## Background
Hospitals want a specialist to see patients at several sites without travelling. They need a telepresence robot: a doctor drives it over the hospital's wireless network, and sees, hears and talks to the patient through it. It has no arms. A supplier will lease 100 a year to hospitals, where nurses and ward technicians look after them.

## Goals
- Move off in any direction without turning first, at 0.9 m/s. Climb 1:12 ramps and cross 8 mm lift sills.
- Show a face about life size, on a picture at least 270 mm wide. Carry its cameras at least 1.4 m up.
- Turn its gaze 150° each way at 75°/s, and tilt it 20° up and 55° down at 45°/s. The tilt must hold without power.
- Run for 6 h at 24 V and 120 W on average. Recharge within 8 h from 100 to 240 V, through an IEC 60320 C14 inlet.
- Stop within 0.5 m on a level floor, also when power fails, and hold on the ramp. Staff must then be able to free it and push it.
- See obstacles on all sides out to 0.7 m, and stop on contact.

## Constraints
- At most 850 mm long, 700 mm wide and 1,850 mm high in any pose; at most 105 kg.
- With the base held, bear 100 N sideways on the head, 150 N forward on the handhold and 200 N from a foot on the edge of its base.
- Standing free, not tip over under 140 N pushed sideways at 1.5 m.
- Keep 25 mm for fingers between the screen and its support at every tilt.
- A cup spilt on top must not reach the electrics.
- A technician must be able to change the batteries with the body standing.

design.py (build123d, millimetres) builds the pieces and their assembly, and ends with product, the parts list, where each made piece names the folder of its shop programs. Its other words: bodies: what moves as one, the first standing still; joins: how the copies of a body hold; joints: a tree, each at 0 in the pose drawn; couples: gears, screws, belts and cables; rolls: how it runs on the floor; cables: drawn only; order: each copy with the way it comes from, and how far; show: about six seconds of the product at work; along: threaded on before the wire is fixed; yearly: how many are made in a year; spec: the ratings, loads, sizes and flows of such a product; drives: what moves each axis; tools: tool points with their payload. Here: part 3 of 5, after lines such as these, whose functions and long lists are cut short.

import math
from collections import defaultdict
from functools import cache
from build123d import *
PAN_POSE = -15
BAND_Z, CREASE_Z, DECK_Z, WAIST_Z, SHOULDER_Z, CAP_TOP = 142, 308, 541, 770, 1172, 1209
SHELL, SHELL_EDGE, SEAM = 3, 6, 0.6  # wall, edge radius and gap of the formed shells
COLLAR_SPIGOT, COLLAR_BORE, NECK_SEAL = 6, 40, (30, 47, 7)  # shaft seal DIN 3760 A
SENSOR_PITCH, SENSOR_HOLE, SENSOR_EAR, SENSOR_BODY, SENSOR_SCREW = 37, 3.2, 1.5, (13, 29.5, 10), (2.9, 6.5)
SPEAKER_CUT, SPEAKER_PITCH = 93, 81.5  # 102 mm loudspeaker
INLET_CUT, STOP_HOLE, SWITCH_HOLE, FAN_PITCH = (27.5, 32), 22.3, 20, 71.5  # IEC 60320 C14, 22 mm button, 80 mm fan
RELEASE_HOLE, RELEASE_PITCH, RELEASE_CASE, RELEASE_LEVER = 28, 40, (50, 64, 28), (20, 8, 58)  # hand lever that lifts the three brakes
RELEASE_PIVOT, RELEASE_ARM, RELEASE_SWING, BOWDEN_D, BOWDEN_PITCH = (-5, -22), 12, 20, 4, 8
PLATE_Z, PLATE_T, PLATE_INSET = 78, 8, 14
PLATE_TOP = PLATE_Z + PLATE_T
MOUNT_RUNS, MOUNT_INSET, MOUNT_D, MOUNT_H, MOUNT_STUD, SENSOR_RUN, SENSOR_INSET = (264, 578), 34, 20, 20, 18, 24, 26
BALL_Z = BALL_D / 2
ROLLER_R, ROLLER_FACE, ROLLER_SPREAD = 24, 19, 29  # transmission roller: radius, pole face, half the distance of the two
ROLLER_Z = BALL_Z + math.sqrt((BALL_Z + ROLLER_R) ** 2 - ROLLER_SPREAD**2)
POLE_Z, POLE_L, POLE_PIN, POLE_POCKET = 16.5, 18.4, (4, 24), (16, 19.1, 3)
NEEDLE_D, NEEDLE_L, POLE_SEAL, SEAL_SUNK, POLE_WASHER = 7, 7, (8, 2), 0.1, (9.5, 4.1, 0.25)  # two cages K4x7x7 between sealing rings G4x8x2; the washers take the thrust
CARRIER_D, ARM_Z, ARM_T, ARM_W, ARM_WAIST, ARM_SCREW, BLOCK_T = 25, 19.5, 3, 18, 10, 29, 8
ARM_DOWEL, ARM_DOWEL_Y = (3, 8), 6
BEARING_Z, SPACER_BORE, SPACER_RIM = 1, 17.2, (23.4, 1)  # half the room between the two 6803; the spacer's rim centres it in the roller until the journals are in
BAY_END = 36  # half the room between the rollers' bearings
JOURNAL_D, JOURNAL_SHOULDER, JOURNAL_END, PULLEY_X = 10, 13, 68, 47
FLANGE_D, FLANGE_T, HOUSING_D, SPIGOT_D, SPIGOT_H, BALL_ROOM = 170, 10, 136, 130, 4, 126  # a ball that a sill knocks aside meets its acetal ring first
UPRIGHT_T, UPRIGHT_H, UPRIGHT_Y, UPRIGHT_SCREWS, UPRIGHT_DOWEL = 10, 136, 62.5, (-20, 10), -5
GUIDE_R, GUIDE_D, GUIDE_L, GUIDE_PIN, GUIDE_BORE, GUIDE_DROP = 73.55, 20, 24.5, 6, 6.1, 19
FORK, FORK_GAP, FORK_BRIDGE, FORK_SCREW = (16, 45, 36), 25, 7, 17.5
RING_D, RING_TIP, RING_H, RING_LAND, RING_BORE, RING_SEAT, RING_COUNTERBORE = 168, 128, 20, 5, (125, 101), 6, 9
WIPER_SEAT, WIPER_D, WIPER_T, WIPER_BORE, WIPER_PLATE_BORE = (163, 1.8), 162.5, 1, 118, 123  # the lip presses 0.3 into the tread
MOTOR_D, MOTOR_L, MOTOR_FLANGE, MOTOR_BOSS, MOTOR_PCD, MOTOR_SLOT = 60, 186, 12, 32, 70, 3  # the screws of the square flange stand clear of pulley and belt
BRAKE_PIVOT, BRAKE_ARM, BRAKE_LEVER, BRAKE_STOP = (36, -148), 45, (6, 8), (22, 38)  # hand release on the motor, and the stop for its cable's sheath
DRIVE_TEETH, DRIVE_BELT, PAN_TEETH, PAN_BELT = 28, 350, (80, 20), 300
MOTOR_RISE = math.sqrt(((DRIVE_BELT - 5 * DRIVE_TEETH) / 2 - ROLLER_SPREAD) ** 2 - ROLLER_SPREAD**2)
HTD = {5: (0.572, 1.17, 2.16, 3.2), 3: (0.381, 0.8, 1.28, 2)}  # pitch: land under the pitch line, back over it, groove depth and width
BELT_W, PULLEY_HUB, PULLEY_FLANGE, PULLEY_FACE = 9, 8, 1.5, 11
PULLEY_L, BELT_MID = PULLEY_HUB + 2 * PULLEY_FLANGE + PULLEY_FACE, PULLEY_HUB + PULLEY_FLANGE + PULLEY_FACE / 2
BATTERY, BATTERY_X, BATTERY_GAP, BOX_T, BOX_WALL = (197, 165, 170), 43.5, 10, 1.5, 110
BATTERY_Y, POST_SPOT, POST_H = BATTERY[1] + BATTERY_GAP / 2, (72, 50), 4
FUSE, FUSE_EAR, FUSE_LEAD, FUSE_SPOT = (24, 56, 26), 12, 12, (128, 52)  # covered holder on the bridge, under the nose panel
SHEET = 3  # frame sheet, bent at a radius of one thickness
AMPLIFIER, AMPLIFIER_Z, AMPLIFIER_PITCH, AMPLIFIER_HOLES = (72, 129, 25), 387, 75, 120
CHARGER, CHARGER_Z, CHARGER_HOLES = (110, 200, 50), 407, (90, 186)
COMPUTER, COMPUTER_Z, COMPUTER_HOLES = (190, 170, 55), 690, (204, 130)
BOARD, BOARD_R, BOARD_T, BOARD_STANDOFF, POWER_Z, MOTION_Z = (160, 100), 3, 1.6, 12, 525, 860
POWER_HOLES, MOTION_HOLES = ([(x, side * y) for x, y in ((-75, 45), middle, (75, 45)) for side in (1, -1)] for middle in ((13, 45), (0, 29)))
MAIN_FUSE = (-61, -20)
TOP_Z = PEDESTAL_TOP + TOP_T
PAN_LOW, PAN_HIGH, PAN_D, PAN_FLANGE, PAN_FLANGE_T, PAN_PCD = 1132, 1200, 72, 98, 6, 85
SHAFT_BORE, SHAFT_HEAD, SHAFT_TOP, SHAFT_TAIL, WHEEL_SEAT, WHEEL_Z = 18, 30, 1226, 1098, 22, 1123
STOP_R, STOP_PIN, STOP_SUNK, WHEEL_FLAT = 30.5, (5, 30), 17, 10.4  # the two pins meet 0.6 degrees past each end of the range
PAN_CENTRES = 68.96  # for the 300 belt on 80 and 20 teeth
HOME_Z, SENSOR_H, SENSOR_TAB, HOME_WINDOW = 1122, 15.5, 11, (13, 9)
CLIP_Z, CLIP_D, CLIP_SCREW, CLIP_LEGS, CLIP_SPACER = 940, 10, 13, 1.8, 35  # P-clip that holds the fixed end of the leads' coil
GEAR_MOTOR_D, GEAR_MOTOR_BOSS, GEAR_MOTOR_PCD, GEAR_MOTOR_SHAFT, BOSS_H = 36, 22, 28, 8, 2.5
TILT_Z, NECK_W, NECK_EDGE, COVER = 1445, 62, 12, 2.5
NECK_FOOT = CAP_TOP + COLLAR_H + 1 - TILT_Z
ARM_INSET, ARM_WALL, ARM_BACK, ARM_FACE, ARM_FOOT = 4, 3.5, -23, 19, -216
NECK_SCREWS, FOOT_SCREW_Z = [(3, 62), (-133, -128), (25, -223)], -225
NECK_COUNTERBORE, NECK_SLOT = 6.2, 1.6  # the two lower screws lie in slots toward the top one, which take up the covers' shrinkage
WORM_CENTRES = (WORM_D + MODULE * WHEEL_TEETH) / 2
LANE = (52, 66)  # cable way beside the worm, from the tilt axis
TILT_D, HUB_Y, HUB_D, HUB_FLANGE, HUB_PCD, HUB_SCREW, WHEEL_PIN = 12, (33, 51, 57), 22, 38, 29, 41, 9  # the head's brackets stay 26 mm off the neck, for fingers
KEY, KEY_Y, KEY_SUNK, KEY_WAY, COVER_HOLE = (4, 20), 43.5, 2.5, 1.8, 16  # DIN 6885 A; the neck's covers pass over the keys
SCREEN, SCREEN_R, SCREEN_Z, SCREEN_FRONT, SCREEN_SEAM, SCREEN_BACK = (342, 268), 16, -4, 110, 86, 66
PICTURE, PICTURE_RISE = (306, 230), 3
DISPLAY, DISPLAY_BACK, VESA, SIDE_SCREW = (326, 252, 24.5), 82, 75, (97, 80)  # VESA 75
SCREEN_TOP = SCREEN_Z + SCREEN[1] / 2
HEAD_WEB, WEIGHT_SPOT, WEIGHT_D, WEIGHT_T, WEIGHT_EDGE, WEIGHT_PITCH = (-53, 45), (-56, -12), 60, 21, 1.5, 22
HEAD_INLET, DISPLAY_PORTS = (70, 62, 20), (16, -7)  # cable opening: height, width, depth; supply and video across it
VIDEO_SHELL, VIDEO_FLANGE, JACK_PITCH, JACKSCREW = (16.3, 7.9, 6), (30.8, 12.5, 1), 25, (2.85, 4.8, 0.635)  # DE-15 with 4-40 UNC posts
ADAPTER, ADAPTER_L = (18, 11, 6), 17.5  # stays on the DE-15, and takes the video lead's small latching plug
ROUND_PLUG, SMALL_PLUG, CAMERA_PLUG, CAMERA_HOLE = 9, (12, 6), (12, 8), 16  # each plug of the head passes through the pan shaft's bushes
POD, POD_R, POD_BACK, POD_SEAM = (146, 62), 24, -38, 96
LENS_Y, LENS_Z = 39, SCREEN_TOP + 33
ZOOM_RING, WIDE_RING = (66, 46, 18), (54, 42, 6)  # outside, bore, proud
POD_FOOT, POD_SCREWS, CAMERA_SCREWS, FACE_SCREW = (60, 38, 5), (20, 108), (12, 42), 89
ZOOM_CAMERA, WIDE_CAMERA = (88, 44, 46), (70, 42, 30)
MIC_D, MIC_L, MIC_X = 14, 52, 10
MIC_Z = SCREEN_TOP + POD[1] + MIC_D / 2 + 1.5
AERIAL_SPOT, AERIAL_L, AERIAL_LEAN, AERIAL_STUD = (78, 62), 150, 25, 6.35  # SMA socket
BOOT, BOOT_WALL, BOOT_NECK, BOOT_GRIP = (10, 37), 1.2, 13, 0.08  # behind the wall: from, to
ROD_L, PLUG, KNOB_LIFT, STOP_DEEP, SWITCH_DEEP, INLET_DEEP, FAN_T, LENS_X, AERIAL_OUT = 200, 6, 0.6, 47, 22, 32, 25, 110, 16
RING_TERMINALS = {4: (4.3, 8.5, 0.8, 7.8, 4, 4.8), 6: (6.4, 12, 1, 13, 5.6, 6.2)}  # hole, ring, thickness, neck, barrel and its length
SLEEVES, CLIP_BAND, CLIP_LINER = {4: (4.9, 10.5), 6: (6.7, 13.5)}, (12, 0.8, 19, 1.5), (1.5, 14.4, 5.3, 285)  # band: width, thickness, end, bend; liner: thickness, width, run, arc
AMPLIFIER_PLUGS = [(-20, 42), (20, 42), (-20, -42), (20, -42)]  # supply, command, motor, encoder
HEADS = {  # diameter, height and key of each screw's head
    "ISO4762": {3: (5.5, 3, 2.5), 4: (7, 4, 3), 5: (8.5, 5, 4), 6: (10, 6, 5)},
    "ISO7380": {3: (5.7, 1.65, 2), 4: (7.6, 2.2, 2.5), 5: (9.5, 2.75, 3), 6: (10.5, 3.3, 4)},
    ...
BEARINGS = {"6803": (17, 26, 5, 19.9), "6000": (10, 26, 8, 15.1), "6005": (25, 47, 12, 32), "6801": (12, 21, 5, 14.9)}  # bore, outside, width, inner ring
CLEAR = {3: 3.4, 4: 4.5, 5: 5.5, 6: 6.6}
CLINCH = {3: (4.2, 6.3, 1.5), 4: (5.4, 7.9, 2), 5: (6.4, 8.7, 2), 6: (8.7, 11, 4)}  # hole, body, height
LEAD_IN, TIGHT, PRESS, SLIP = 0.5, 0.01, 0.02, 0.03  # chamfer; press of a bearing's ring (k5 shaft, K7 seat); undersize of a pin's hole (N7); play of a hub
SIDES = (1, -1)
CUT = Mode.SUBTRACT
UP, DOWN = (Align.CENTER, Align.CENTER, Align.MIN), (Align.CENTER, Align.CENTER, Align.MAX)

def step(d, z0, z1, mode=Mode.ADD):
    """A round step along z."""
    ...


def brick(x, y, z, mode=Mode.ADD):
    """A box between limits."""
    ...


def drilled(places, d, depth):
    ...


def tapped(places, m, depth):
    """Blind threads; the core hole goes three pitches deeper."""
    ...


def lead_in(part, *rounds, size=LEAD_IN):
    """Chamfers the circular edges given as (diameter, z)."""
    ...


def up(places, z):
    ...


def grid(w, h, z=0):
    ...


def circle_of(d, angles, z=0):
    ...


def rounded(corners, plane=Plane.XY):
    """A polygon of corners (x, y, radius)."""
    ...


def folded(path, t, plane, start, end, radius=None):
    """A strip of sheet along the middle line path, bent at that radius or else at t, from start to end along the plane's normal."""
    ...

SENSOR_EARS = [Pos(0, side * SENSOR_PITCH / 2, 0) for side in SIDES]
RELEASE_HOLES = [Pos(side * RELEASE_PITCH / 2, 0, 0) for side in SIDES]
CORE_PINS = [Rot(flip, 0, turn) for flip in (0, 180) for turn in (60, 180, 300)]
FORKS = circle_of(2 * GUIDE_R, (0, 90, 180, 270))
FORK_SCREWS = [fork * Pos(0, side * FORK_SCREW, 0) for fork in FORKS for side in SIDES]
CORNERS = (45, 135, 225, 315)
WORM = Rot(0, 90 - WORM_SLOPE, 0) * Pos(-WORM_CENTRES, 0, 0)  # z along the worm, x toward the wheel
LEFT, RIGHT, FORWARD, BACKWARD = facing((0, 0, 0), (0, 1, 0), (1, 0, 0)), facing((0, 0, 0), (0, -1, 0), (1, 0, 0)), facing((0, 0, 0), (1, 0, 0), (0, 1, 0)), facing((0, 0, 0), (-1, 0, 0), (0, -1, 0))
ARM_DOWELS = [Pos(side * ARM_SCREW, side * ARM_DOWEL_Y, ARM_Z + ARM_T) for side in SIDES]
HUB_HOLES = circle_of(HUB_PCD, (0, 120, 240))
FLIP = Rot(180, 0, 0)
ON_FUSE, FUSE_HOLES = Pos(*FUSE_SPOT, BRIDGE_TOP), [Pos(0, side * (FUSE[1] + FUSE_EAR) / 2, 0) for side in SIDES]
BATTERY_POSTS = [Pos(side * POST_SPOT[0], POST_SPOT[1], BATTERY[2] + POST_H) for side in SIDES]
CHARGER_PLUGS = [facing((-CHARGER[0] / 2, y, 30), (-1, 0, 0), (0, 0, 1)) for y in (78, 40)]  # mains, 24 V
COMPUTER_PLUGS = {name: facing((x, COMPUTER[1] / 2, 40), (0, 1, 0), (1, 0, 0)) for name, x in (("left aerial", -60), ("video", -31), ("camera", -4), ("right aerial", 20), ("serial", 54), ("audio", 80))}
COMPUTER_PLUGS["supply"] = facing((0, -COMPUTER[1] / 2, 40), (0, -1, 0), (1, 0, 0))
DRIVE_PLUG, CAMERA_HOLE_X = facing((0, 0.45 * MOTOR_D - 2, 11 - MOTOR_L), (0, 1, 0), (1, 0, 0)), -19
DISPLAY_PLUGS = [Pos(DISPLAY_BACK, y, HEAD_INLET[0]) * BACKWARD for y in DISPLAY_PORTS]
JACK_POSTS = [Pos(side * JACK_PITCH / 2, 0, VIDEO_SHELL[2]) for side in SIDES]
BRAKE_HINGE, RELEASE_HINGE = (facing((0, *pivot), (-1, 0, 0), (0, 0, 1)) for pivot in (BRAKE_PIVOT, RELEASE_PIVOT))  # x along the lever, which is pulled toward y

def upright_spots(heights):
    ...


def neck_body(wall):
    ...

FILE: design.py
def neck_cover(side):
    seat = ARM_FACE if side > 0 else -ARM_BACK
    with BuildPart() as cover:
        add(neck_body(0))
        with BuildPart(mode=CUT):
            add(neck_body(COVER))
            with Locations(*[Pos(x, 0, z) * (LEFT if side > 0 else RIGHT) for x, z in NECK_SCREWS]):
                step(10, seat, NECK_W, CUT)
        split(bisect_by=Plane.XY.offset(NECK_FOOT))
        split(bisect_by=Plane(origin=(0, side * 0.1, 0), z_dir=(0, side, 0)))
        drilled([Pos(0, NECK_W / 2, 0) * LEFT], COVER_HOLE, NECK_W)
        with BuildSketch(Plane(WORM * Pos(WORM_CENTRES - sum(LANE) / 2, 0, 0))):  # where the cables leave for the head
            RectangleRounded(LANE[1] - LANE[0] + 2, 34, 5)
        extrude(amount=60, mode=CUT)
        if side > 0:
            top, *lower = (Vector(x, NECK_W / 2, z) for x, z in NECK_SCREWS)
            for d, depth in ((CLEAR[3], NECK_W / 2), (NECK_COUNTERBORE, NECK_W / 2 + ARM_BACK)):
                drilled([Pos(top) * LEFT], d, depth)
                with BuildSketch(*[Plane(at, top - at, (0, 1, 0)) for at in lower]):
                    SlotCenterToCenter(NECK_SLOT, d)
                extrude(amount=-depth, mode=CUT)
        else:
            drilled([Pos(x, ARM_BACK, z) * LEFT for x, z in NECK_SCREWS], 4, 5)
    return cover.part


@cache
def make_left_neck_cover():
    return neck_cover(1)


@cache
def make_right_neck_cover():
    return neck_cover(-1)


# ---------------------------------------------------------------- head


def across(x, z=SCREEN_Z):
    """A plane across the head, facing forward."""
    return Plane(Pos(x, 0, z) * FORWARD)


def screen_body(back, front, wall, end, edge):
    with BuildPart() as body:
        with BuildSketch(across(back)):
            RectangleRounded(SCREEN[0] - 2 * wall, SCREEN[1] - 2 * wall, SCREEN_R - wall)
        extrude(amount=front - back)
        if edge:
            fillet(body.faces().sort_by(Axis.X)[end].edges(), edge - wall)
    return body.part


VESA_HOLES = [Pos(SCREEN_BACK, 0, SCREEN_Z) * BACKWARD * at for at in grid(VESA, VESA)]
POD_HOLES = [Pos(SCREEN_BACK, side * POD_SCREWS[0], POD_SCREWS[1]) * BACKWARD for side in SIDES]
AERIALS = [Pos(SCREEN_BACK, side * AERIAL_SPOT[0], AERIAL_SPOT[1]) * BACKWARD * Rot(0, 0, side * AERIAL_LEAN) for side in SIDES]
SIDE_HOLES = [Pos(SIDE_SCREW[0], side * SCREEN[0] / 2, SCREEN_Z + level * SIDE_SCREW[1]) * way for side, way in zip(SIDES, (LEFT, RIGHT)) for level in SIDES]
FACE_HOLES = [Pos(FACE_SCREW, side * POD[0] / 2, SCREEN_TOP + POD[1] / 2) * way for side, way in zip(SIDES, (LEFT, RIGHT))]
CAMERA_HOLES = [Pos(x, side * LENS_Y, LENS_Z - size[2] / 2) * FLIP for side, size in zip(SIDES, (ZOOM_CAMERA, WIDE_CAMERA)) for x in CAMERA_SCREWS]
HUBS = [LEFT, RIGHT]
WEIGHT_HOLES = [Pos(side * WEIGHT_PITCH / 2, 0, 0) for side in SIDES]
WEIGHTS = [Pos(WEIGHT_SPOT[0], side * (HUB_Y[2] + SHEET), WEIGHT_SPOT[1]) * way for side, way in zip(SIDES, (RIGHT, LEFT))]  # outside the brackets, facing in


@cache
def make_bezel():
    with BuildPart() as bezel:
        add(screen_body(SCREEN_SEAM + 0.3, SCREEN_FRONT, 0, -1, 6))
        add(screen_body(SCREEN_SEAM, SCREEN_FRONT - 3, COVER, -1, 6), mode=CUT)
        with BuildSketch(across(SCREEN_FRONT - 3, SCREEN_Z + PICTURE_RISE)):
            RectangleRounded(*PICTURE, 3)
        extrude(amount=3, taper=-30, mode=CUT)
        with Locations(*SIDE_HOLES):  # pads for the display's side screws
            brick((-6, 10), (-8, 8), (DISPLAY[0] / 2 - SCREEN[0] / 2 + 0.1, -COVER + 0.5))
            CounterSinkHole(CLEAR[3] / 2, 3.36, 9, 90)
    return bezel.part


@cache
def make_screen_back():
    with BuildPart() as back:
        add(screen_body(SCREEN_BACK, SCREEN_SEAM, 0, 0, 10))
        add(screen_body(SCREEN_SEAM - 1, SCREEN_SEAM + 4, COVER + 0.25, 0, 0))  # lip inside the bezel
        add(screen_body(SCREEN_BACK + COVER, SCREEN_SEAM - 2, COVER, 0, 10), mode=CUT)
        add(screen_body(SCREEN_SEAM - 2, SCREEN_SEAM + 4, COVER + 1.75, 0, 0), mode=CUT)
        with Locations(*VESA_HOLES):
            step(12, SCREEN_BACK - DISPLAY_BACK, 0)
        with Locations(*POD_HOLES):
            step(11, -10, 0)
        drilled(VESA_HOLES, CLEAR[4], DISPLAY_BACK - SCREEN_BACK)
        drilled(POD_HOLES, 5, 8)
        drilled(AERIALS, AERIAL_STUD + 0.25, COVER)
        with BuildSketch(across(SCREEN_BACK, HEAD_INLET[0])):
            SlotOverall(*HEAD_INLET[1:])
        extrude(amount=COVER, mode=CUT)
    return back.part


def head_bracket(side):
    (low, high), (x, z) = HEAD_WEB, WEIGHT_SPOT
    half, tail, web = HUB_Y[2] + SHEET, x - 22, SCREEN_BACK - SHEET / 2
    with BuildPart() as bracket:
        add(folded([(tail, side * (half - SHEET / 2)), (web, side * (half - SHEET / 2)), (web, side * (VESA / 2 - 6.5))], SHEET, Plane.XY, low, high))
        extrude(rounded([(SCREEN_BACK + 1, low, 0), (SCREEN_BACK + 1, high, 0), (SCREEN_BACK - 24, high, 10), (tail, z + 16, 10), (tail, z - 12, 10), (SCREEN_BACK - 24, low, 10)], Plane.XZ), amount=half + 1, both=True, mode=Mode.INTERSECT)
        drilled(up(VESA_HOLES, SHEET), CLEAR[4], SHEET)
        drilled([hub * Pos(0, 0, half) * at for hub in HUBS for at in HUB_HOLES], CLEAR[4], SHEET)
        with Locations(*[weight * Pos(0, 0, SHEET) * at for weight in WEIGHTS for at in WEIGHT_HOLES]):  # flush toward the neck
            CounterSinkHole(CLEAR[3] / 2, 3.36, SHEET, 90)
    return bracket.part


@cache
def make_left_head_bracket():
    return head_bracket(1)


@cache
def make_right_head_bracket():
    return head_bracket(-1)


@cache
def make_counterweight():
    with BuildPart() as weight:
        step(WEIGHT_D, -WEIGHT_T, 0)
        lead_in(weight, (WEIGHT_D, 0), (WEIGHT_D, -WEIGHT_T), size=WEIGHT_EDGE)
        tapped(WEIGHT_HOLES, 3, 10)
    return weight.part


def pod_body(back, front, wall, end, edge):
    with BuildPart() as body:
        with BuildSketch(across(back, SCREEN_TOP + POD[1] / 2)):
            RectangleRounded(POD[0] - 2 * wall, POD[1] - 2 * wall, POD_R - wall)
        extrude(amount=front - back)
        if edge:
            fillet(body.faces().sort_by(Axis.X)[end].edges(), edge - wall)
    return body.part


@cache
def make_camera_pod():
    wide, high, thick = POD_FOOT
    roof = SCREEN_TOP + POD[1]
    with BuildPart() as pod:
        add(pod_body(POD_BACK, POD_SEAM, 0, 0, 14))
        with Locations(Pos(MIC_X, 0, MIC_Z) * FORWARD):  # saddle of the microphone
            step(MIC_D + 4, 10, 36)
            brick((-5, 5), (-MIC_D / 2 - 3, 0), (10, 36))
            step(MIC_D + 0.1, 0, MIC_L, CUT)
        add(pod_body(POD_BACK + COVER, POD_SEAM, COVER, 0, 14), mode=CUT)
        brick((SCREEN_BACK - thick, SCREEN_BACK), (-wide / 2, wide / 2), (SCREEN_TOP - high, SCREEN_TOP + 1))  # foot behind the screen
        for side in SIDES:
            rib = [(SCREEN_BACK - 1, SCREEN_TOP - high, 0), (SCREEN_BACK - 1, SCREEN_TOP + 1, 0), (SCREEN_BACK - high, SCREEN_TOP + 1, 0)]
            extrude(rounded(rib, Plane.XZ.offset(side * (wide / 2 - 1.5))), amount=1.5, both=True)
        for at in CAMERA_HOLES:  # seats of the cameras
            with Locations(at):
                step(12, 0, at.position.Z - SCREEN_TOP - 1)
                step(CLEAR[3], 0, 4, CUT)
                step(6.2, 3, at.position.Z - SCREEN_TOP, CUT)
        drilled([at * Pos(0, 0, thick) for at in POD_HOLES], CLEAR[4], thick)
        drilled(FACE_HOLES, CLEAR[3], COVER + 0.1)
        drilled([Pos(CAMERA_HOLE_X, 0, SCREEN_TOP + COVER + 1)], CAMERA_HOLE, COVER + 1)  # camera cable
        drilled([Pos(MIC_X - 20, 0, roof)], 6, COVER)  # microphone lead
    return pod.part


@cache
def make_pod_face():
    rings = [(Pos(SCREEN_FRONT, side * LENS_Y, LENS_Z) * FORWARD, size) for side, size in zip(SIDES, (ZOOM_RING, WIDE_RING))]
    with BuildPart() as face:
        add(pod_body(POD_SEAM + 0.3, SCREEN_FRONT, 0, -1, 5))
        add(pod_body(POD_SEAM - 3, POD_SEAM + 2, COVER + 0.25, 0, 0))  # lip inside the pod
        for at, (outside, bore, proud) in rings:
            with BuildPart():
                with Locations(at):
                    step(outside - 0.4, POD_SEAM + 0.3 - SCREEN_FRONT, proud)
        fillet([e for e in face.edges().filter_by(GeomType.CIRCLE) if e.arc_center.X > SCREEN_FRONT + 1], 2)
        add(pod_body(POD_SEAM - 3, SCREEN_FRONT - COVER, COVER + 2, 0, 0), mode=CUT)
        for at, (outside, bore, proud) in rings:
            with Locations(at):
                step(bore, -COVER, proud, CUT)
                with Locations((0, 0, proud)):
                    Cone(bore / 2, outside / 2 - 3.5, proud - 1, align=DOWN, mode=CUT)
        with Locations(*FACE_HOLES):
            brick((-5, POD_SEAM - FACE_SCREW + 2), (-4.5, 4.5), (-COVER - 5.25, -COVER - 0.25))
            step(4, -COVER - 5.25, -COVER, CUT)
    return face.part


def circuit_board(holes):
    with BuildPart() as board:
        with BuildSketch():
            RectangleRounded(*BOARD, BOARD_R)
        extrude(amount=BOARD_T)
        drilled([Pos(x, y, BOARD_T) for x, y in holes], 3.2, BOARD_T)
    return board.part


@cache
def make_power_board():
    with BuildPart() as board:
        add(circuit_board(POWER_HOLES))
        drilled([Pos(*MAIN_FUSE, BOARD_T)], 2.4, BOARD_T)  # peg of the main fuse's holder
    return board.part


@cache
def make_motion_board():
    return circuit_board(MOTION_HOLES)


# ---------------------------------------------------------------- bought fasteners and bearings


def hexagon(flats, z0, z1, mode=Mode.ADD):
    with BuildSketch(Plane.XY.offset(z0)) as outline:
        RegularPolygon(flats / 2, 6, major_radius=False)
    extrude(outline.sketch, amount=z1 - z0, mode=mode)


@cache
def make_screw(standard, m, length):
    head, high, key = HEADS[standard][m]
    top = high * (standard not in ("ISO10642", "ISO4026"))
    with BuildPart() as screw:
        with BuildSketch(Plane.XZ):
            with BuildLine():
                if standard == "ISO4762":
                    Polyline((m / 2, 0), (head / 2, 0), (head / 2, 0.9 * high), (head / 2 - 0.1 * high, high), (0, high))
                elif standard == "ISO10642":
                    Polyline((m / 2, (m - head) / 2), (head / 2, 0), (0, 0))
                elif standard == "ISO4026":
                    Line((m / 2, 0), (0, 0))
                else:
                    Polyline((m / 2, 0), (head / 2, 0), (head / 2, 0.15 * high))
                    RadiusArc((head / 2, 0.15 * high), (0.65 * key, high), -0.62 * head)
                    Line((0.65 * key, high), (0, high))
                Polyline((0, top), (0, -length), (0.38 * m, -length), (m / 2, 0.12 * m - length), (m / 2, (m - head) / 2 * (standard == "ISO10642")))
            make_face()
        revolve(axis=Axis.Z)
        hexagon(key, top - 0.45 * m, top, CUT)
    return screw.part


@cache
def make_pin(d, length):
    with BuildPart() as pin:
        step(d, 0, length)
        chamfer(pin.edges().filter_by(GeomType.CIRCLE), d / 10)
    return pin.part


@cache
def make_key():
    with BuildPart() as key:
        with BuildSketch():
            SlotOverall(KEY[1], KEY[0])
        extrude(amount=KEY[0])
    return key.part


@cache
def make_tie_rod():
    with BuildPart() as rod:
        step(6, -ROD_L, 0)
    return rod.part


@cache
def make_ring(outside, bore, z0, z1):
    """Washers, inserts, standoffs and the rings of bearings."""
    with BuildPart() as ring:
        step(outside, z0, z1)
        step(bore, z0, z1, CUT)
    return ring.part


def make_inner_ring(number):
    bore, _, wide, ring = BEARINGS[number]
    return make_ring(ring, bore, 0, wide)


def make_outer_ring(number):
    _, outside, wide, ring = BEARINGS[number]
    return make_ring(outside, ring + 0.2, 0, wide)


@cache
def make_nut(m, flats, high, collar=0):
    with BuildPart() as nut:
        hexagon(flats, 0, high)
        step(0.9 * flats, 0, high + collar)
        step(m, 0, high + collar, CUT)
    return nut.part


@cache
def make_clinch_nut(m):
    shank, body, high = CLINCH[m]
    with BuildPart() as nut:
        step(shank, -0.9, 0)
        step(body, 0, high)
        step(m, -0.9, high, CUT)
    return nut.part


@cache
def make_shaft_nut():  # KM5
    with BuildPart() as nut:
        step(38, 0, PAN_LOW - WHEEL_Z - 3)
        step(32, 0, PAN_LOW - WHEEL_Z - 2)
        step(BEARINGS["6005"][0], 0, 7, CUT)
        with PolarLocations(19, 4):
            Box(4, 5, 14, mode=CUT)
    return nut.part

@cache
def make_cap_standoff():
    high = CAP_TOP - SHELL - TOP_Z
    with BuildPart() as standoff:
        hexagon(7, 0, high)
        step(4, -8, 0)
        step(4, high - 8, high, CUT)
    return standoff.part


@cache
def make_bumper_mount():
    with BuildPart() as mount:
        step(MOUNT_D, 0, MOUNT_H)
        step(6, -MOUNT_STUD, MOUNT_H + MOUNT_STUD)
    return mount.part


@cache
def make_earth_stud():
    with BuildPart() as stud:
        step(4, 0, 16)
        lead_in(stud, (4, 16))
    return stud.part


@cache
def make_ring_terminal(m):
    hole, ring, thick, neck, barrel, crimp = RING_TERMINALS[m]
    with BuildPart() as terminal:
        step(ring, 0, thick)
        brick((0, neck - 0.2), (-0.425 * barrel, 0.425 * barrel), (0, thick))
        step(hole, 0, thick, CUT)
        with BuildSketch(Plane.YZ.offset(neck - 0.8)):
            with Locations((0, barrel / 2)):
                Circle(barrel / 2)
                Circle(barrel / 2 - thick, mode=CUT)
        extrude(amount=crimp)
    return terminal.part


@cache
def make_terminal_sleeve(m):
    (*_, neck, barrel, _), (outside, long) = RING_TERMINALS[m], SLEEVES[m]
    with BuildPart() as sleeve:
        with BuildSketch(Plane.YZ.offset(neck)):
            with Locations((0, barrel / 2)):
                Circle(outside / 2)
                Circle(barrel / 2 + 0.03, mode=CUT)
        extrude(amount=long)
        fillet(sleeve.edges().filter_by(GeomType.CIRCLE).group_by(Axis.X)[-1].sort_by(SortBy.RADIUS)[-1], 0.2)
    return sleeve.part


@cache
def make_clip_band():
    wide, thick, end, bend = CLIP_BAND
    r, b = CLIP_D / 2 + CLIP_LINER[0] + thick / 2, bend + thick / 2  # to the middle of the band: the loop, the upper leg's bend
    centre, upper = r + thick / 2, CLIP_LEGS - thick / 2
    fall = math.degrees(math.asin((centre - upper - b) / (r + b)))
    x = (r + b) * math.cos(math.radians(fall))
    with BuildPart() as band:
        with BuildLine(Plane.XZ) as path:
            Line((end, thick / 2), (0, thick / 2))
            CenterArc((0, centre), r, -90, -270 - fall)
            CenterArc((x, upper + b), b, 180 - fall, 90 + fall)
            Line((x, upper), (end, upper))
        with BuildSketch(Plane(origin=(end, 0, thick / 2), x_dir=(0, 1, 0), z_dir=(-1, 0, 0))):
            Rectangle(wide, thick)
        sweep(path=path.line)
        drilled([Pos(CLIP_SCREW, 0, CLIP_LEGS)], 5.3, CLIP_LEGS)
        fillet(band.edges().filter_by(Axis.Z).group_by(Axis.X)[-1], 0.4 * wide)
    return band.part


@cache
def make_clip_liner():
    (wide, thick, *_), (rubber, outside, run, arc) = CLIP_BAND, CLIP_LINER
    with BuildPart() as liner:
        with BuildSketch(Plane.YZ) as rim:  # a channel that grips the band's edges
            with Locations((0, (thick + rubber - 0.8) / 2)):
                Rectangle(outside, thick + rubber + 0.8)
            with Locations((0, thick / 2)):
                Rectangle(wide + 0.1, thick + 0.1, mode=CUT)
            with Locations((0, -0.5)):
                Rectangle(wide - 4, 1.2, mode=CUT)
        extrude(amount=run)
        revolve(rim.sketch, axis=Axis((0, 0, CLIP_D / 2 + rubber + thick), (0, 1, 0)), revolution_arc=arc)
        split(bisect_by=Plane.XY)
    return liner.part


@cache
def make_cable_bush():
    with BuildPart() as bush:
        step(SHAFT_BORE, -10, 0)
        step(SHAFT_BORE + 2, 0, 2)
        step(SHAFT_BORE - 2, -10, 2, CUT)
        lead_in(bush, (SHAFT_BORE - 2, 2), size=1)
    return bush.part


@cache
def make_neck_seal():  # drawn without its garter spring
    bore, outside, wide = NECK_SEAL
    ring = [(0.5, 0), (-0.1, 0.7), (-0.1, wide - 0.7), (0.5, wide), (2.4, wide), (2.4, 2)]
    lip = [(2.1, 2), (1.8, 3), (2.8, 4.6), (2.1, 6.6), (1.6, 6.6), (-0.2, 5), (1.4, 2), (1.5, 0)]
    with BuildPart() as seal:
        with BuildSketch(Plane.XZ):
            Polygon(*[(outside / 2 - r, z) for r, z in ring], *[(bore / 2 + r, z) for r, z in lip], align=None)
        revolve(axis=Axis.Z)
    return seal.part


@cache
def make_grommet():
    with BuildPart() as grommet:
        step(24, -SHEET - 2.5, 2.5)
        fillet(grommet.edges().filter_by(GeomType.CIRCLE), 1.5)
        add(make_ring(30, 20, -SHEET, 0), mode=CUT)
        step(15, -SHEET - 2.5, 2.5, CUT)
    return grommet.part


# ---------------------------------------------------------------- bought belts, pulleys and motors


def pitch_radius(pitch, teeth):
    return pitch * teeth / (2 * math.pi)


@cache
def make_pulley(pitch, teeth, bore, hub):
    land, _, deep, wide = HTD[pitch]
    tip, face = pitch_radius(pitch, teeth) - land, PULLEY_HUB + PULLEY_FLANGE
    with BuildPart() as pulley:
        with BuildSketch(Plane.XY.offset(face)):
            Circle(tip)
            with PolarLocations(tip, teeth):
                SlotOverall(2 * deep, wide, mode=CUT)
        extrude(amount=PULLEY_FACE)
        step(hub, 0, PULLEY_HUB)
        step(2 * tip + pitch + 0.5, PULLEY_HUB, face)
        step(2 * tip + pitch + 0.5, face + PULLEY_FACE, PULLEY_L)
        step(bore, 0, PULLEY_L, CUT)
        drilled([Pos(hub / 2, 0, PULLEY_HUB / 2) * FORWARD], 4, hub / 2)
        if teeth == PAN_TEETH[0]:
            drilled([Pos(-STOP_R, 0, PULLEY_L)], STOP_PIN[0] - PRESS, PULLEY_L - PULLEY_HUB)
    return pulley.part


def belt_runs(wheels):
    """For wheels (x, y, pitch radius) in anticlockwise order: centre, radius, angles at which the belt comes and goes, and the straight that follows."""
    leaves, straights = [], []
    for (ax, ay, ar), (bx, by, br) in zip(wheels, wheels[1:] + wheels[:1]):
        gap = math.hypot(bx - ax, by - ay)
        leaves.append(math.atan2(by - ay, bx - ax) - math.acos((ar - br) / gap))
        straights.append(math.sqrt(gap**2 - (ar - br) ** 2))
    return [(Vector(x, y), r, leaves[k - 1], leaves[k - 1] + (leaves[k] - leaves[k - 1]) % math.tau, straights[k]) for k, (x, y, r) in enumerate(wheels)]


def belt_point(runs, s, out):
    """The point so far along the belt, and so far outside its pitch line."""
    s %= sum(r * (go - come) + straight for _, r, come, go, straight in runs)
    for centre, r, come, go, straight in runs:
        turn, beyond = min(come + s / r, go), max(s - r * (go - come), 0)
        if beyond <= straight + 1e-6:
            return centre + Vector(math.cos(turn), math.sin(turn)) * (r + out) + Vector(-math.sin(turn), math.cos(turn)) * beyond
        s = beyond - straight


def meshed(runs, pitch, wanted):
    """Where the belt's first tooth lies, and the turn of each pulley that is in mesh and nearest the one wanted."""
    first, start, turns = (math.radians(wanted[0]) - runs[0][2]) * runs[0][1] % pitch, 0, []
    for (_, r, come, go, straight), turn in zip(runs, map(math.radians, wanted)):
        tooth = come + (first - start) / r
        turns.append(math.degrees(tooth + round((turn - tooth) * r / pitch) * pitch / r))
        start += r * (go - come) + straight
    return first, turns


def belt(runs, pitch, length, first):
    land, back, deep, wide = HTD[pitch]
    tooth = [(-0.46 * wide, land), (-0.27 * wide, land + 0.82 * deep), (0.27 * wide, land + 0.82 * deep), (0.46 * wide, land)]
    rim = lambda centre, r, turn: centre + Vector(math.cos(turn), math.sin(turn)) * (r + back)
    with BuildPart() as loop:
        with BuildSketch(Plane.XY.offset(BELT_MID - BELT_W / 2)):
            with BuildLine():
                for (centre, r, come, go, _), (to, to_r, *_) in zip(runs, runs[1:] + runs[:1]):
                    ThreePointArc(*[rim(centre, r, turn) for turn in (come, (come + go) / 2, go)])
                    Line(rim(centre, r, go), rim(to, to_r, go))
            make_face()
            Polygon(*[belt_point(runs, first + k * pitch + s, -depth) for k in range(length // pitch) for s, depth in tooth], align=None, mode=CUT)
        extrude(amount=BELT_W)
    return loop.part


# The first roller stands on its equator, the second a quarter turn on, on a pole roller
ROLLER_LEAN = round(math.degrees(math.asin(ROLLER_SPREAD / (BALL_Z + ROLLER_R))))
DRIVE_AXES = [(-ROLLER_SPREAD, 0), (ROLLER_SPREAD, 0), (0, MOTOR_RISE)]
DRIVE_RUNS = belt_runs([(x, y, pitch_radius(5, DRIVE_TEETH)) for x, y in DRIVE_AXES])
DRIVE_FIRST, DRIVE_TURNS = meshed(DRIVE_RUNS, 5, (ROLLER_LEAN, 90 - ROLLER_LEAN, 90))
PAN_RUNS = belt_runs([(0, y, pitch_radius(3, teeth)) for y, teeth in zip((0, PAN_CENTRES), PAN_TEETH)])
PAN_FIRST, PAN_TURNS = meshed(PAN_RUNS, 3, (PAN_POSE + 180, 180))


@cache
def make_drive_belt():
    return belt(DRIVE_RUNS, 5, DRIVE_BELT, DRIVE_FIRST)


@cache
def make_pan_belt():
    return belt(PAN_RUNS, 3, PAN_BELT, PAN_FIRST)


def socket(place, wide, high, long):
    """The shell of a keyed socket."""
    with Locations(place):
        Box(wide, high, long, align=UP)


@cache
def make_lever(wide, thick, long):
    with BuildPart() as lever:
        with BuildSketch():
            SlotCenterPoint((long / 2, 0), (0, 0), thick)
            Circle(2.05, mode=CUT)
        extrude(amount=wide / 2, both=True)
    return lever.part


def brake_lugs():
    """The fork of a motor's release lever, and the stop for its cable's sheath."""
    (wide, _), (under, over), foot = BRAKE_LEVER, BRAKE_STOP, MOTOR_D / 2 - 2 - BRAKE_PIVOT[0]
    with BuildPart() as lugs:
        brick((-6, 6), (foot, 5), (-wide, wide))
        brick((-6, 6), (foot, 5), (-wide / 2 - 0.1, wide / 2 + 0.1), CUT)
        step(4, -wide, wide)
        brick((BRAKE_ARM + 9, BRAKE_ARM + 13), (foot, under + 4), (-wide, wide))
        brick((BRAKE_ARM - wide, BRAKE_ARM + 13), (under, under + 4), (-wide, wide))
        with Locations(Pos(BRAKE_ARM, 0, 0) * LEFT):
            step(2 * BOWDEN_D, under, over)
            step(BOWDEN_D + 0.4, under, over, CUT)
    return lugs.part


@cache
def make_gear_motor(d, length, boss, pcd, m, shaft):
    gearbox, encoder = length / 3, length / 8
    with BuildPart() as motor:
        step(d, -gearbox, 0)
        step(d - 0.6, encoder - length, -gearbox)
        step(0.9 * d, -length, encoder - length)
        step(boss, 0, BOSS_H)
        if d == MOTOR_D:
            with BuildSketch():
                RectangleRounded(d + 2, d + 2, 5)
            extrude(amount=-MOTOR_FLANGE)
            socket(DRIVE_PLUG, 22, 8, PLUG)
            add(BRAKE_HINGE * brake_lugs())
        else:
            socket(Pos(0, 0, -length) * FLIP, *SMALL_PLUG, PLUG)
        drilled(circle_of(pcd, CORNERS), m, 2 * m + 1)
        step(shaft + 0.2, -7, BOSS_H, CUT)
    return motor.part


@cache
def make_motor_shaft(d, length):
    with BuildPart() as shaft:
        step(d, -7, length)
        lead_in(shaft, (d, length))
        brick((d / 2 - 1, d), (-d, d), (5, length), CUT)
    return shaft.part


@cache
def make_release_case():
    (wide, high, deep), (lever, thick, _), top = RELEASE_CASE, RELEASE_LEVER, RELEASE_HOLE / 2
    with BuildPart() as case:
        brick((-wide / 2, wide / 2), (top + 3 - high, top + 3), (-SHELL - deep, -SHELL))
        with Locations(RELEASE_HINGE):
            brick((-thick / 2 - 1, deep), (-thick / 2, top - RELEASE_PIVOT[0]), (-lever / 2 - 0.2, lever / 2 + 0.2), CUT)
            step(4, -wide / 2, wide / 2)
        drilled([RELEASE_HINGE * Pos(RELEASE_ARM, 0, k * BOWDEN_PITCH) * LEFT for k in (-1, 0, 1)], BOWDEN_D + 0.4, high)
        drilled(up(RELEASE_HOLES, -SHELL), 4, 9)
    return case.part


# ---------------------------------------------------------------- bought electrics


def d_shell(wider):
    (w, h, _), lean = VIDEO_SHELL, math.tan(math.radians(10))
    return rounded([(i * (w / 2 + wider - (j < 0) * h * lean), j * (h / 2 + wider), 2.5 + wider) for i, j in ((1, -1), (1, 1), (-1, 1), (-1, -1))])


@cache
def video_socket():  # DE-15
    with BuildPart() as port:
        extrude(d_shell(0), amount=VIDEO_SHELL[2], dir=(0, 0, 1))
        with Locations(*JACK_POSTS):
            step(5, -VIDEO_SHELL[2], 0)
        drilled(JACK_POSTS, *JACKSCREW[:2])
    return port.part


@cache
def make_video_adapter():
    with BuildPart() as adapter:
        extrude(Pos(0, 0, 0.3) * (d_shell(0.5) - d_shell(0.1)), amount=VIDEO_SHELL[2], dir=(0, 0, 1))
        with Locations((0, 0, VIDEO_SHELL[2])):
            Box(*VIDEO_FLANGE, align=UP)
            Box(*ADAPTER, align=UP)
            Box(*SMALL_PLUG, ADAPTER_L - VIDEO_SHELL[2], align=UP)
        drilled(up(JACK_POSTS, VIDEO_FLANGE[2]), 3.1, VIDEO_FLANGE[2])
    return adapter.part


@cache
def make_battery():
    with BuildPart() as battery:
        with BuildSketch():
            RectangleRounded(*BATTERY[:2], 6)
        extrude(amount=BATTERY[2])
        with Locations(*BATTERY_POSTS):
            step(16, -POST_H, 0)
        drilled(BATTERY_POSTS, 6, 10)
    return battery.part


def flanged_case(plate, size, holes):
    """A unit in a case, on a plate with ears."""
    with BuildPart() as unit:
        Box(*plate, SHEET, align=UP)
        Box(*size, align=UP)
        drilled([Pos(0, 0, SHEET) * at for at in holes], CLEAR[4], SHEET)
    return unit.part


@cache
def make_battery_fuse():
    return flanged_case((FUSE[0], FUSE[1] + 2 * FUSE_EAR), FUSE, FUSE_HOLES)


@cache
def make_amplifier():
    wide, long, high = AMPLIFIER
    with BuildPart() as amplifier:
        add(flanged_case((wide, long), (wide, long - 20, high), [Pos(0, side * AMPLIFIER_HOLES / 2, 0) for side in SIDES]))
        for x, y in AMPLIFIER_PLUGS:
            socket(Pos(x, y, high), 22, 10, PLUG)
    return amplifier.part


@cache
def make_charger():
    wide, long, high = CHARGER
    with BuildPart() as charger:
        add(flanged_case((wide, long), (wide, long - 24, high), grid(*CHARGER_HOLES)))
        Box(wide, long - 28, SHEET, align=UP, mode=CUT)  # it stands on its ears
        for at in CHARGER_PLUGS:
            socket(at, 12, 16, PLUG)
    return charger.part


@cache
def make_computer():
    wide, long, high = COMPUTER
    with BuildPart() as computer:
        add(flanged_case((wide + 26, long), COMPUTER, grid(*COMPUTER_HOLES)))
        for name, at in COMPUTER_PLUGS.items():
            if name == "video":
                add(at * video_socket())
            else:
                socket(at, 14, 10, PLUG)
    return computer.part


@cache
def make_range_sensor(lens):
    with BuildPart() as sensor:
        with BuildSketch():
            SlotCenterToCenter(SENSOR_PITCH, 7.5, rotation=90)
        extrude(amount=-SENSOR_EAR)
        Box(*SENSOR_BODY, align=DOWN)
        Box(*lens, align=UP)
        drilled(SENSOR_EARS, SENSOR_HOLE, SENSOR_EAR)
    return sensor.part


@cache
def make_optical_switch(high):
    with BuildPart() as switch:
        brick((-6, 6), (-4, 4), (0, high))
        brick((0, SENSOR_TAB + 4), (-4, 4), (0, 2))
        drilled([Pos(SENSOR_TAB, 0, 2)], 3.2, 2)
    return switch.part


@cache
def make_speaker():
    with BuildPart() as speaker:
        with BuildSketch():
            RectangleRounded(102, 102, 12)
        extrude(amount=1)
        Cone(28, SPEAKER_CUT / 2, 20, align=DOWN)
        step(60, -36, -20)
        with Locations((0, 0, 1)):
            Cone(14, SPEAKER_CUT / 2 - 2, 17, align=DOWN, mode=CUT)
        brick((-10, 10), (-40, -30), (-18, -12))  # terminals
        drilled(grid(SPEAKER_PITCH, SPEAKER_PITCH, 1), 4.2, 1)
    return speaker.part


@cache
def make_potentiometer():
    with BuildPart() as body:
        step(16.5, -8.5, 0)
        step(7, 0, 7)
        brick((-7.5, 7.5), (-16, 0), (-3, -1.5))  # lugs
        step(6.1, 0, 7, CUT)
    return body.part


@cache
def make_potentiometer_shaft():
    with BuildPart() as shaft:
        step(6, 0, 20)
        brick((1.5, 3), (-3, 3), (9, 20), CUT)
    return shaft.part


@cache
def make_volume_knob():
    with BuildPart() as knob:
        Cone(10, 9.2, 18, align=UP)
        fillet(knob.edges().group_by(Axis.Z)[-1], 1.5)
        with PolarLocations(10.4, 12):
            Cylinder(1.3, 18, align=UP, mode=CUT)
        step(27, 0, 3.6)
        step(16, 0, 3, CUT)
        add(Pos(0, 0, -SHELL - KNOB_LIFT) * make_potentiometer_shaft(), mode=CUT)
        step(7.4, 0, 4.5, CUT)
    return knob.part


@cache
def make_stop_body():
    with BuildPart() as body:
        step(29.5, 0, 11)
        step(22, -13, 0)
        step(18.2, 1, 11, CUT)
    return body.part


@cache
def make_stop_contacts():
    with BuildPart() as contacts:
        brick((-10, 10), (-19, 19), (-STOP_DEEP, -13))
    return contacts.part


@cache
def make_stop_head():
    with BuildPart() as head:
        step(40, 26, 39)
        fillet(head.edges().group_by(Axis.Z)[-1], 8)
        step(28, 16, 26)
        step(18, 6, 16)
    return head.part


@cache
def make_switch_body():
    with BuildPart() as body:
        step(23, 0, 2)
        step(SWITCH_HOLE - 0.2, -14, 0)
        with Locations((0, 0, -SHELL)):
            Cone(SWITCH_HOLE / 2 - 0.1, SWITCH_HOLE / 2 + 0.4, 4, align=DOWN)  # catches
        brick((-2.4, 2.4), (-4, 4), (-SWITCH_DEEP, -14))  # tabs
        Sphere(9.1, mode=CUT)
    return body.part


@cache
def make_switch_rocker():
    with BuildPart() as rocker:
        Sphere(9)
        split(bisect_by=Plane(Rot(10, 0, 0) * Pos(0, 0, 4.5)), keep=Keep.BOTTOM)
    return rocker.part


@cache
def make_mains_inlet():  # IEC 60320 C14
    w, h = INLET_CUT
    with BuildPart() as inlet:
        with BuildSketch():
            RectangleRounded(31, 36, 2)
        extrude(amount=3)
        with BuildSketch():
            RectangleRounded(w - 0.3, h - 0.3, 2)
        extrude(amount=-24)
        extrude(rounded([(x * (w / 2 + out), -SHELL - down, 0) for x, out, down in ((1, 0.45, 0), (1, -0.2, 6), (-1, -0.2, 6), (-1, 0.45, 0))], Plane.XZ), amount=4, both=True)  # catches
        brick((-9, 9), (-4, 4), (-INLET_DEEP, -24))  # tabs
        extrude(rounded([(-12, -2, 2), (12, -2, 2), (12, 9, 0), (7, 14, 0), (-7, 14, 0), (-12, 9, 0)], Plane.XY.offset(3)), amount=17, dir=(0, 0, -1), mode=CUT)
        with Locations((-7, 4, -14), (7, 4, -14), (0, 8, -14)):
            Box(2, 4, 14, align=UP)
    return inlet.part


@cache
def make_inlet_boot():
    (w, h), (start, end) = (size - 0.3 - BOOT_GRIP for size in INLET_CUT), BOOT
    with BuildPart() as boot:
        with BuildSketch(Plane.XY.offset(-start)):
            RectangleRounded(w + 2 * BOOT_WALL, h + 2 * BOOT_WALL, 2 + BOOT_WALL)
        extrude(amount=start - end)
        offset(amount=-BOOT_WALL, openings=boot.faces().sort_by(Axis.Z)[-1])
        step(BOOT_NECK, -end, -start, CUT)
    return boot.part


@cache
def make_fan_frame():
    with BuildPart() as frame:
        with BuildSketch():
            RectangleRounded(80, 80, 4)
        extrude(amount=FAN_T)
        step(76.4, 0, FAN_T, CUT)
        step(35, 0, 3)
        with PolarLocations(27, 4, 45):
            Box(26, 3, 3, align=UP)
        step(3, 0, 15)
        drilled(grid(FAN_PITCH, FAN_PITCH, FAN_T), 4.3, FAN_T)
    return frame.part


@cache
def make_fan_rotor():
    with BuildPart() as rotor:
        with Locations(*[Rot(0, 0, k * 360 / 7) * Pos(26, 0, 14) * Rot(40, 0, 0) for k in range(7)]):
            Box(20.5, 22, 1)
        step(35, 3.1, FAN_T - 1)
        step(3.06, 3.1, 15.1, CUT)
    return rotor.part


@cache
def make_display():
    wide, high, thick = DISPLAY
    with BuildPart() as display:
        brick((DISPLAY_BACK, DISPLAY_BACK + thick), (-wide / 2, wide / 2), (SCREEN_Z - high / 2, SCREEN_Z + high / 2))
        with Locations(DISPLAY_PLUGS[0]):
            step(ROUND_PLUG, 0, PLUG)
        add(DISPLAY_PLUGS[1] * video_socket())
        drilled([Pos(DISPLAY_BACK - SCREEN_BACK, 0, 0) * at for at in VESA_HOLES], 4, 8)
        drilled([at * Pos(0, 0, wide / 2 - SCREEN[0] / 2) for at in SIDE_HOLES], 3, 6)
    return display.part


@cache
def make_camera(size, lens):
    long, wide, high = size
    with BuildPart() as camera:
        with BuildSketch(across(0, 0)):
            RectangleRounded(wide, high, 9)
        extrude(amount=long)
        with Locations(FORWARD):
            step(lens, long, LENS_X)
            with Locations((0, 0, LENS_X)):
                Cone(lens / 4, lens / 2 - 2, 3, align=DOWN, mode=CUT)
        socket(BACKWARD, *CAMERA_PLUG, PLUG)
        drilled([Pos(x, 0, -high / 2) * FLIP for x in CAMERA_SCREWS], 3, 6)
    return camera.part


@cache
def make_microphone():
    with BuildPart() as microphone:
        step(MIC_D, 0, MIC_L)
        fillet(microphone.edges().group_by(Axis.Z)[-1], 3)
    return microphone.part


@cache
def make_aerial():
    with BuildPart() as aerial:
        step(AERIAL_STUD, -9, 0)
        step(11, 0, AERIAL_OUT)
        with Locations(Pos(0, 0, AERIAL_OUT) * RIGHT * FLIP):
            Sphere(6.5)
            Cone(5, 3.5, AERIAL_L, align=UP)
        fillet(aerial.edges().sort_by(Axis.Y)[-1], 3)
    return aerial.part


# ---------------------------------------------------------------- assembly

PLACES, BODIES, JOINS, ORDER = defaultdict(list), defaultdict(list, base=[]), [], []
JOINTS, COUPLES, MOTORS = [], [], []
SCREWS = {"ISO4762": "Cap screw", "ISO7380": "Button screw", "ISO10642": "Countersunk screw", "ISO4026": "Set screw", "TAPPING": "Tapping screw"}
PIECES = {}


def listed(vector):
    return [round(v, 4) + 0.0 for v in vector]


def way_of(place, local=(0, 0, 1)):
    return listed((place * Pos(*local)).position - place.position)


def put(name, places, body="base"):
    """Places copies of a piece on a body, and gives their names."""
    first = len(PLACES[name])
    PLACES[name] += places
    copies = [f"{name}-{k + 1}" for k in range(first, len(PLACES[name]))]
    BODIES[body] += copies
    return copies


def enter(job, copies, way=None, travel=60, **words):
    job.append({"put": copies, **({"from": way, "travel": travel} if way else {}), **words})


def fit(job, name, places, body="base", way=(0, 0, 1), travel=60, on=None, join="press", path=None):
    """Places copies and puts them in, each along its own way; those that come the same way go in one step."""
    places = places if isinstance(places, list) else [places]
    copies, steps = put(name, places, body), defaultdict(list)
    for k, (copy, place) in enumerate(zip(copies, places)):
        steps[tuple(way_of(place, way)) if job else None].append(copy)
        if on:
            JOINS.append([copy, on[k % len(on)], join])
    for direction, together in steps.items():
        enter(job, together, **({"path": path} if path else {"way": direction and list(direction), "travel": travel}))
    return copies


def screw(job, standard, m, length, places, body="base", path=None, clear=3):  # in the drives, the pan unit and the neck with medium threadlocker
    size = f"{'' if standard == 'TAPPING' else 'M'}{m}x{length}"
    PIECES[f"{SCREWS[standard]} {size}"] = {"bought": f"{standard} {size}"}
    return fit(job, f"{SCREWS[standard]} {size}", places, body, travel=length + clear, path=path)


def pin(job, d, length, places, on, body="base"):
    PIECES[f"Pin {d}x{length}"] = {"bought": f"ISO2338 {d}x{length}"}
    return fit(job, f"Pin {d}x{length}", places, body, travel=length + 6, on=on)


def stop_pin(job, size, place, on, body="base"):
    return fit(job, "Hardened pin {}x{}".format(*size), place, body, travel=size[1] + 6, on=on)


def clinch_nut(job, m, places, sheet, on):
    """Press nuts on the far side of so much sheet behind each screw."""
    return fit(job, f"Clinch nut M{m}", behind(places, sheet), travel=10, on=on)


def insert(job, m, length, places, on, body="base"):  # knurled and set with heat
    PIECES[f"Insert M{m}x{length}"] = {"bought": f"INSERT M{m}x{length}"}
    return fit(job, f"Insert M{m}x{length}", places, body, travel=length + 2, on=on)


def bearing(job, number, place, seat, outer_body, inner_body, travel=30):
    """Presses a bearing into its seat along its own z; gives the inner ring."""
    for ring in ("inner", "outer"):
        PIECES[f"Bearing {number} {ring}"] = {"bought": f"BEARING {number}"}
    inner, outer = put(f"Bearing {number} inner", [place], inner_body), put(f"Bearing {number} outer", [place], outer_body)
    JOINS.append([outer[0], seat[0], "press"])
    enter(job, inner + outer, way_of(place), travel)
    return inner


def group(job, name, steps, way=None, travel=60, **words):
    job.append({"group": name, "steps": steps})
    enter(job, ["@" + name], way, travel, **words)


def hinge(name, on, place, **words):
    JOINTS.append({"name": name, "type": "hinge", "on": on, "moves": name, "at": listed(place.position), "axis": way_of(place), **words})


def behind(places, z):
    """The same places, so far behind and facing the other way."""
    return [at * Pos(0, 0, -z) * FLIP for at in places]


def gear_motor(job, name, place, turn, body, shaft_body, levers=()):
    case, shaft = put(name, [place], body), put(name + " shaft", [place * Rot(0, 0, turn)], shaft_body)
    enter(job, [*case, *shaft, *levers], way_of(place, (0, 0, -1)), 45)
    hinge(shaft_body, body, place)
    return case + shaft


def video_adapter(job, port, body="base"):
    fit(job, "Video adapter", port, body, travel=20)
    fit(job, "Jackscrew", [port * at for at in up(JACK_POSTS, VIDEO_FLANGE[2])], body, travel=20)


def pole_carrier(job, name, side, half):
    """A carrier with its pole roller pinned in, built aside; gives the roller."""
    body, steps, barrel, pole = f"{name} pole {side}", [], [], half * Pos(0, 0, POLE_Z) * LEFT
    carrier, roller, ends = fit(steps, "Pole carrier", half, name), fit(barrel, "Pole roller", pole, body), [pole, pole * FLIP]
    fit(barrel, "Needle bearing", ends, body, travel=15)
    fit(barrel, "Pole seal", up(ends, POLE_L / 2 - SEAL_SUNK - POLE_SEAL[1]), body, travel=15, on=roller)
    group(steps, body, barrel, way_of(half), 20)
    enter(steps, put("Pole washer", up(ends, POLE_POCKET[1] / 2 - POLE_WASHER[2]), name), way_of(half), 20)
    stop_pin(steps, POLE_PIN, pole * Pos(0, 0, -POLE_PIN[1] / 2), carrier, name)
    group(job, f"{name} carrier {side}", steps, way_of(half) if job else None, 30)
    hinge(body, name, pole)
    return roller


def fasten_carrier(job, name, half, journals):
    pin(job, *ARM_DOWEL, [half * at for at in up(ARM_DOWELS, -ARM_DOWEL[1])], journals[::-1], name)
    screw(job, "ISO7380", 4, 10, [half * Pos(side * ARM_SCREW, 0, ARM_Z + ARM_T) for side in SIDES], name)


def transmission_roller(name, frame):
    """A frame that turns about the driven axis, with two pole rollers. The free primary roller gets its bearings aside, slides onto one carrier, and the other closes the frame."""
    job, steps, spin = [], [], frame * Rot(0, 90, 0)
    pole_carrier(job, name, "a", spin)
    journals = fit(job, "Drive journal", frame, name, travel=20) + fit(job, "Idle journal", frame * Rot(0, 180, 0), name, travel=20)
    fasten_carrier(job, name, spin, journals)
    primary = fit(steps, "Primary roller", spin, name + " spin")
    bearing(steps, "6803", spin * Pos(0, 0, BEARING_Z), primary, name + " spin", name)
    fit(steps, "Bearing spacer", spin * FLIP, name, travel=30)
    bearing(steps, "6803", spin * FLIP * Pos(0, 0, BEARING_Z), primary, name + " spin", name)
    group(job, name + " spin", steps, way_of(spin * FLIP), 50)
    poles = pole_carrier(job, name, "b", spin * FLIP)
    fasten_carrier(job, name, spin * FLIP, journals)
    hinge(name, "base", frame)
    hinge(name + " spin", name, spin)
    return job, journals, primary + poles


def ball_drive(name, at):
    upright, names, wide = at * Pos(BAY_END, 0, ROLLER_Z) * FORWARD, [f"{name} roller {k}" for k in (1, 2)], BEARINGS["6000"][2]
    outward, axes = way_of(upright), [upright * Pos(x, y, 0) * Rot(0, 0, turn) for (x, y), turn in zip(DRIVE_AXES, DRIVE_TURNS)]
    housing = fit(ORDER, "Drive housing", at * Pos(0, 0, PLATE_TOP))
    for k, fork in enumerate(FORKS):
        steps, place, guide = [], at * fork * Pos(0, 0, PLATE_Z), f"{name} guide {k + 1}"
        holder, axis = fit(steps, "Guide fork", place), place * Pos(0, 0, -GUIDE_DROP) * LEFT
        fit(steps, "Guide roller", axis, guide, way=(0, 1, 0), travel=30)
        pin(steps, GUIDE_PIN, FORK[1], axis * Pos(0, 0, -FORK[1] / 2), holder)
        group(ORDER, guide, steps, [0, 0, -1])
        hinge(guide, "base", axis)
        screw(ORDER, "ISO4762", 5, 25, [place * Pos(0, side * FORK_SCREW, PLATE_T + FLANGE_T) for side in SIDES])
    steps, touching = [], []
    plate = fit(steps, "Upright plate", upright)
    for roller, axis in zip(names, axes):
        idle = bearing(ORDER, "6000", axis * Pos(0, 0, -2 * BAY_END - wide), housing, "base", roller, 130)
        job, journals, rollers = transmission_roller(roller, axis * Pos(0, 0, -BAY_END))
        group(ORDER, roller, job, outward, 130)
        driven = bearing(steps, "6000", axis * Pos(0, 0, wide) * FLIP, plate, "base", roller)
        JOINS.extend([[driven[0], journals[0], "press"], [idle[0], journals[1], "press"]])
        touching.append(rollers)
    face, pull = upright * Pos(0, MOTOR_RISE, 0), round(RELEASE_ARM / BRAKE_ARM, 3)
    lever = put("Brake lever", [face * BRAKE_HINGE], name + " brake")
    motor = gear_motor(steps, "Drive motor", face, DRIVE_TURNS[2], "base", name + " motor", lever)
    hinge(name + " brake", "base", face * BRAKE_HINGE, range=[0, pull * RELEASE_SWING])
    COUPLES.append({"follows": name + " brake", "drive": "release", "ratio": pull, "cable": True})
    holes = [upright * Pos(0, MOTOR_RISE, UPRIGHT_T) * hole for hole in circle_of(MOTOR_PCD, CORNERS)]
    fit(steps, "Washer M5", holes[2:], travel=10)
    screw(steps, "ISO4762", 5, 20, up(holes[2:], 1))
    pin(ORDER, 4, 16, [upright * spot * Pos(0, 0, -8) for spot in upright_spots([UPRIGHT_DOWEL])], housing)
    group(ORDER, name + " upright", steps, outward, 220)
    screw(ORDER, "ISO4762", 5, 20, [upright * spot * Pos(0, 0, UPRIGHT_T) for spot in upright_spots(UPRIGHT_SCREWS)])
    pulleys = []
    for body, axis in zip(names + [name + " motor"], up(axes, PULLEY_X - BAY_END)):
        steps = []
        pulleys += fit(steps, "Drive pulley", axis, body)
        screw(steps, "ISO4026", 4, 12, axis * Pos(JOURNAL_D / 2 - 1 + 12, 0, PULLEY_HUB / 2) * FORWARD, body)
        group(ORDER, body + " pulley", steps, outward, 30)
    loop = put("Drive belt", [upright * Pos(0, 0, PULLEY_X - BAY_END)])
    enter(ORDER, loop, in_place="wound")  # laid round the two roller pulleys and slid on with the motor's
    fit(ORDER, "Washer M5", holes[:2], travel=30)
    screw(ORDER, "ISO4762", 5, 20, up(holes[:2], 1))  # the motor is drawn up until the belt is taut, and all four are tightened
    centre, driven = at * Pos(0, 0, BALL_Z) * FORWARD, name + " ball"
    steps = []
    ball = fit(steps, "Ball", centre, driven, on=fit(steps, "Ball core", centre, driven), join="overmould")
    plugs = put("Tread plug", [centre * at for at in CORE_PINS], driven)
    enter(steps, plugs, in_place="poured")
    JOINS.extend([plug, ball[0], "glue"] for plug in plugs)
    group(ORDER, driven, steps, [0, 0, -1], 110)
    ring = at * Pos(0, 0, PLATE_Z - FORK[2])
    steps = []
    fit(steps, "Retainer ring", ring)
    fit(steps, "Wiper", ring * Pos(0, 0, -WIPER_SEAT[1]), travel=10)
    fit(steps, "Wiper plate", ring * Pos(0, 0, -WIPER_T), travel=10)
    group(ORDER, name + " retainer", steps, [0, 0, -1])
    screw(ORDER, "ISO4762", 4, 12, behind([ring * hole for hole in FORK_SCREWS[::2]], RING_SEAT))
    hinge(driven, "base", centre, type="ball")
    COUPLES.append({"follows": names[0], "drive": driven + ".turn", "between": [touching[0][0], ball[0]], "friction": True})  # both rollers drive the ball
    COUPLES.extend({"follows": body, "drive": names[0], "between": [pulley, pulleys[0]], "belt": loop[0]} for body, pulley in zip((names[1], name + " motor"), pulleys[1:]))
    MOTORS.append({"joint": driven + ".turn", "by": motor, "rated": 4.8, "peak": 7, "speed": 940, "brake": True})
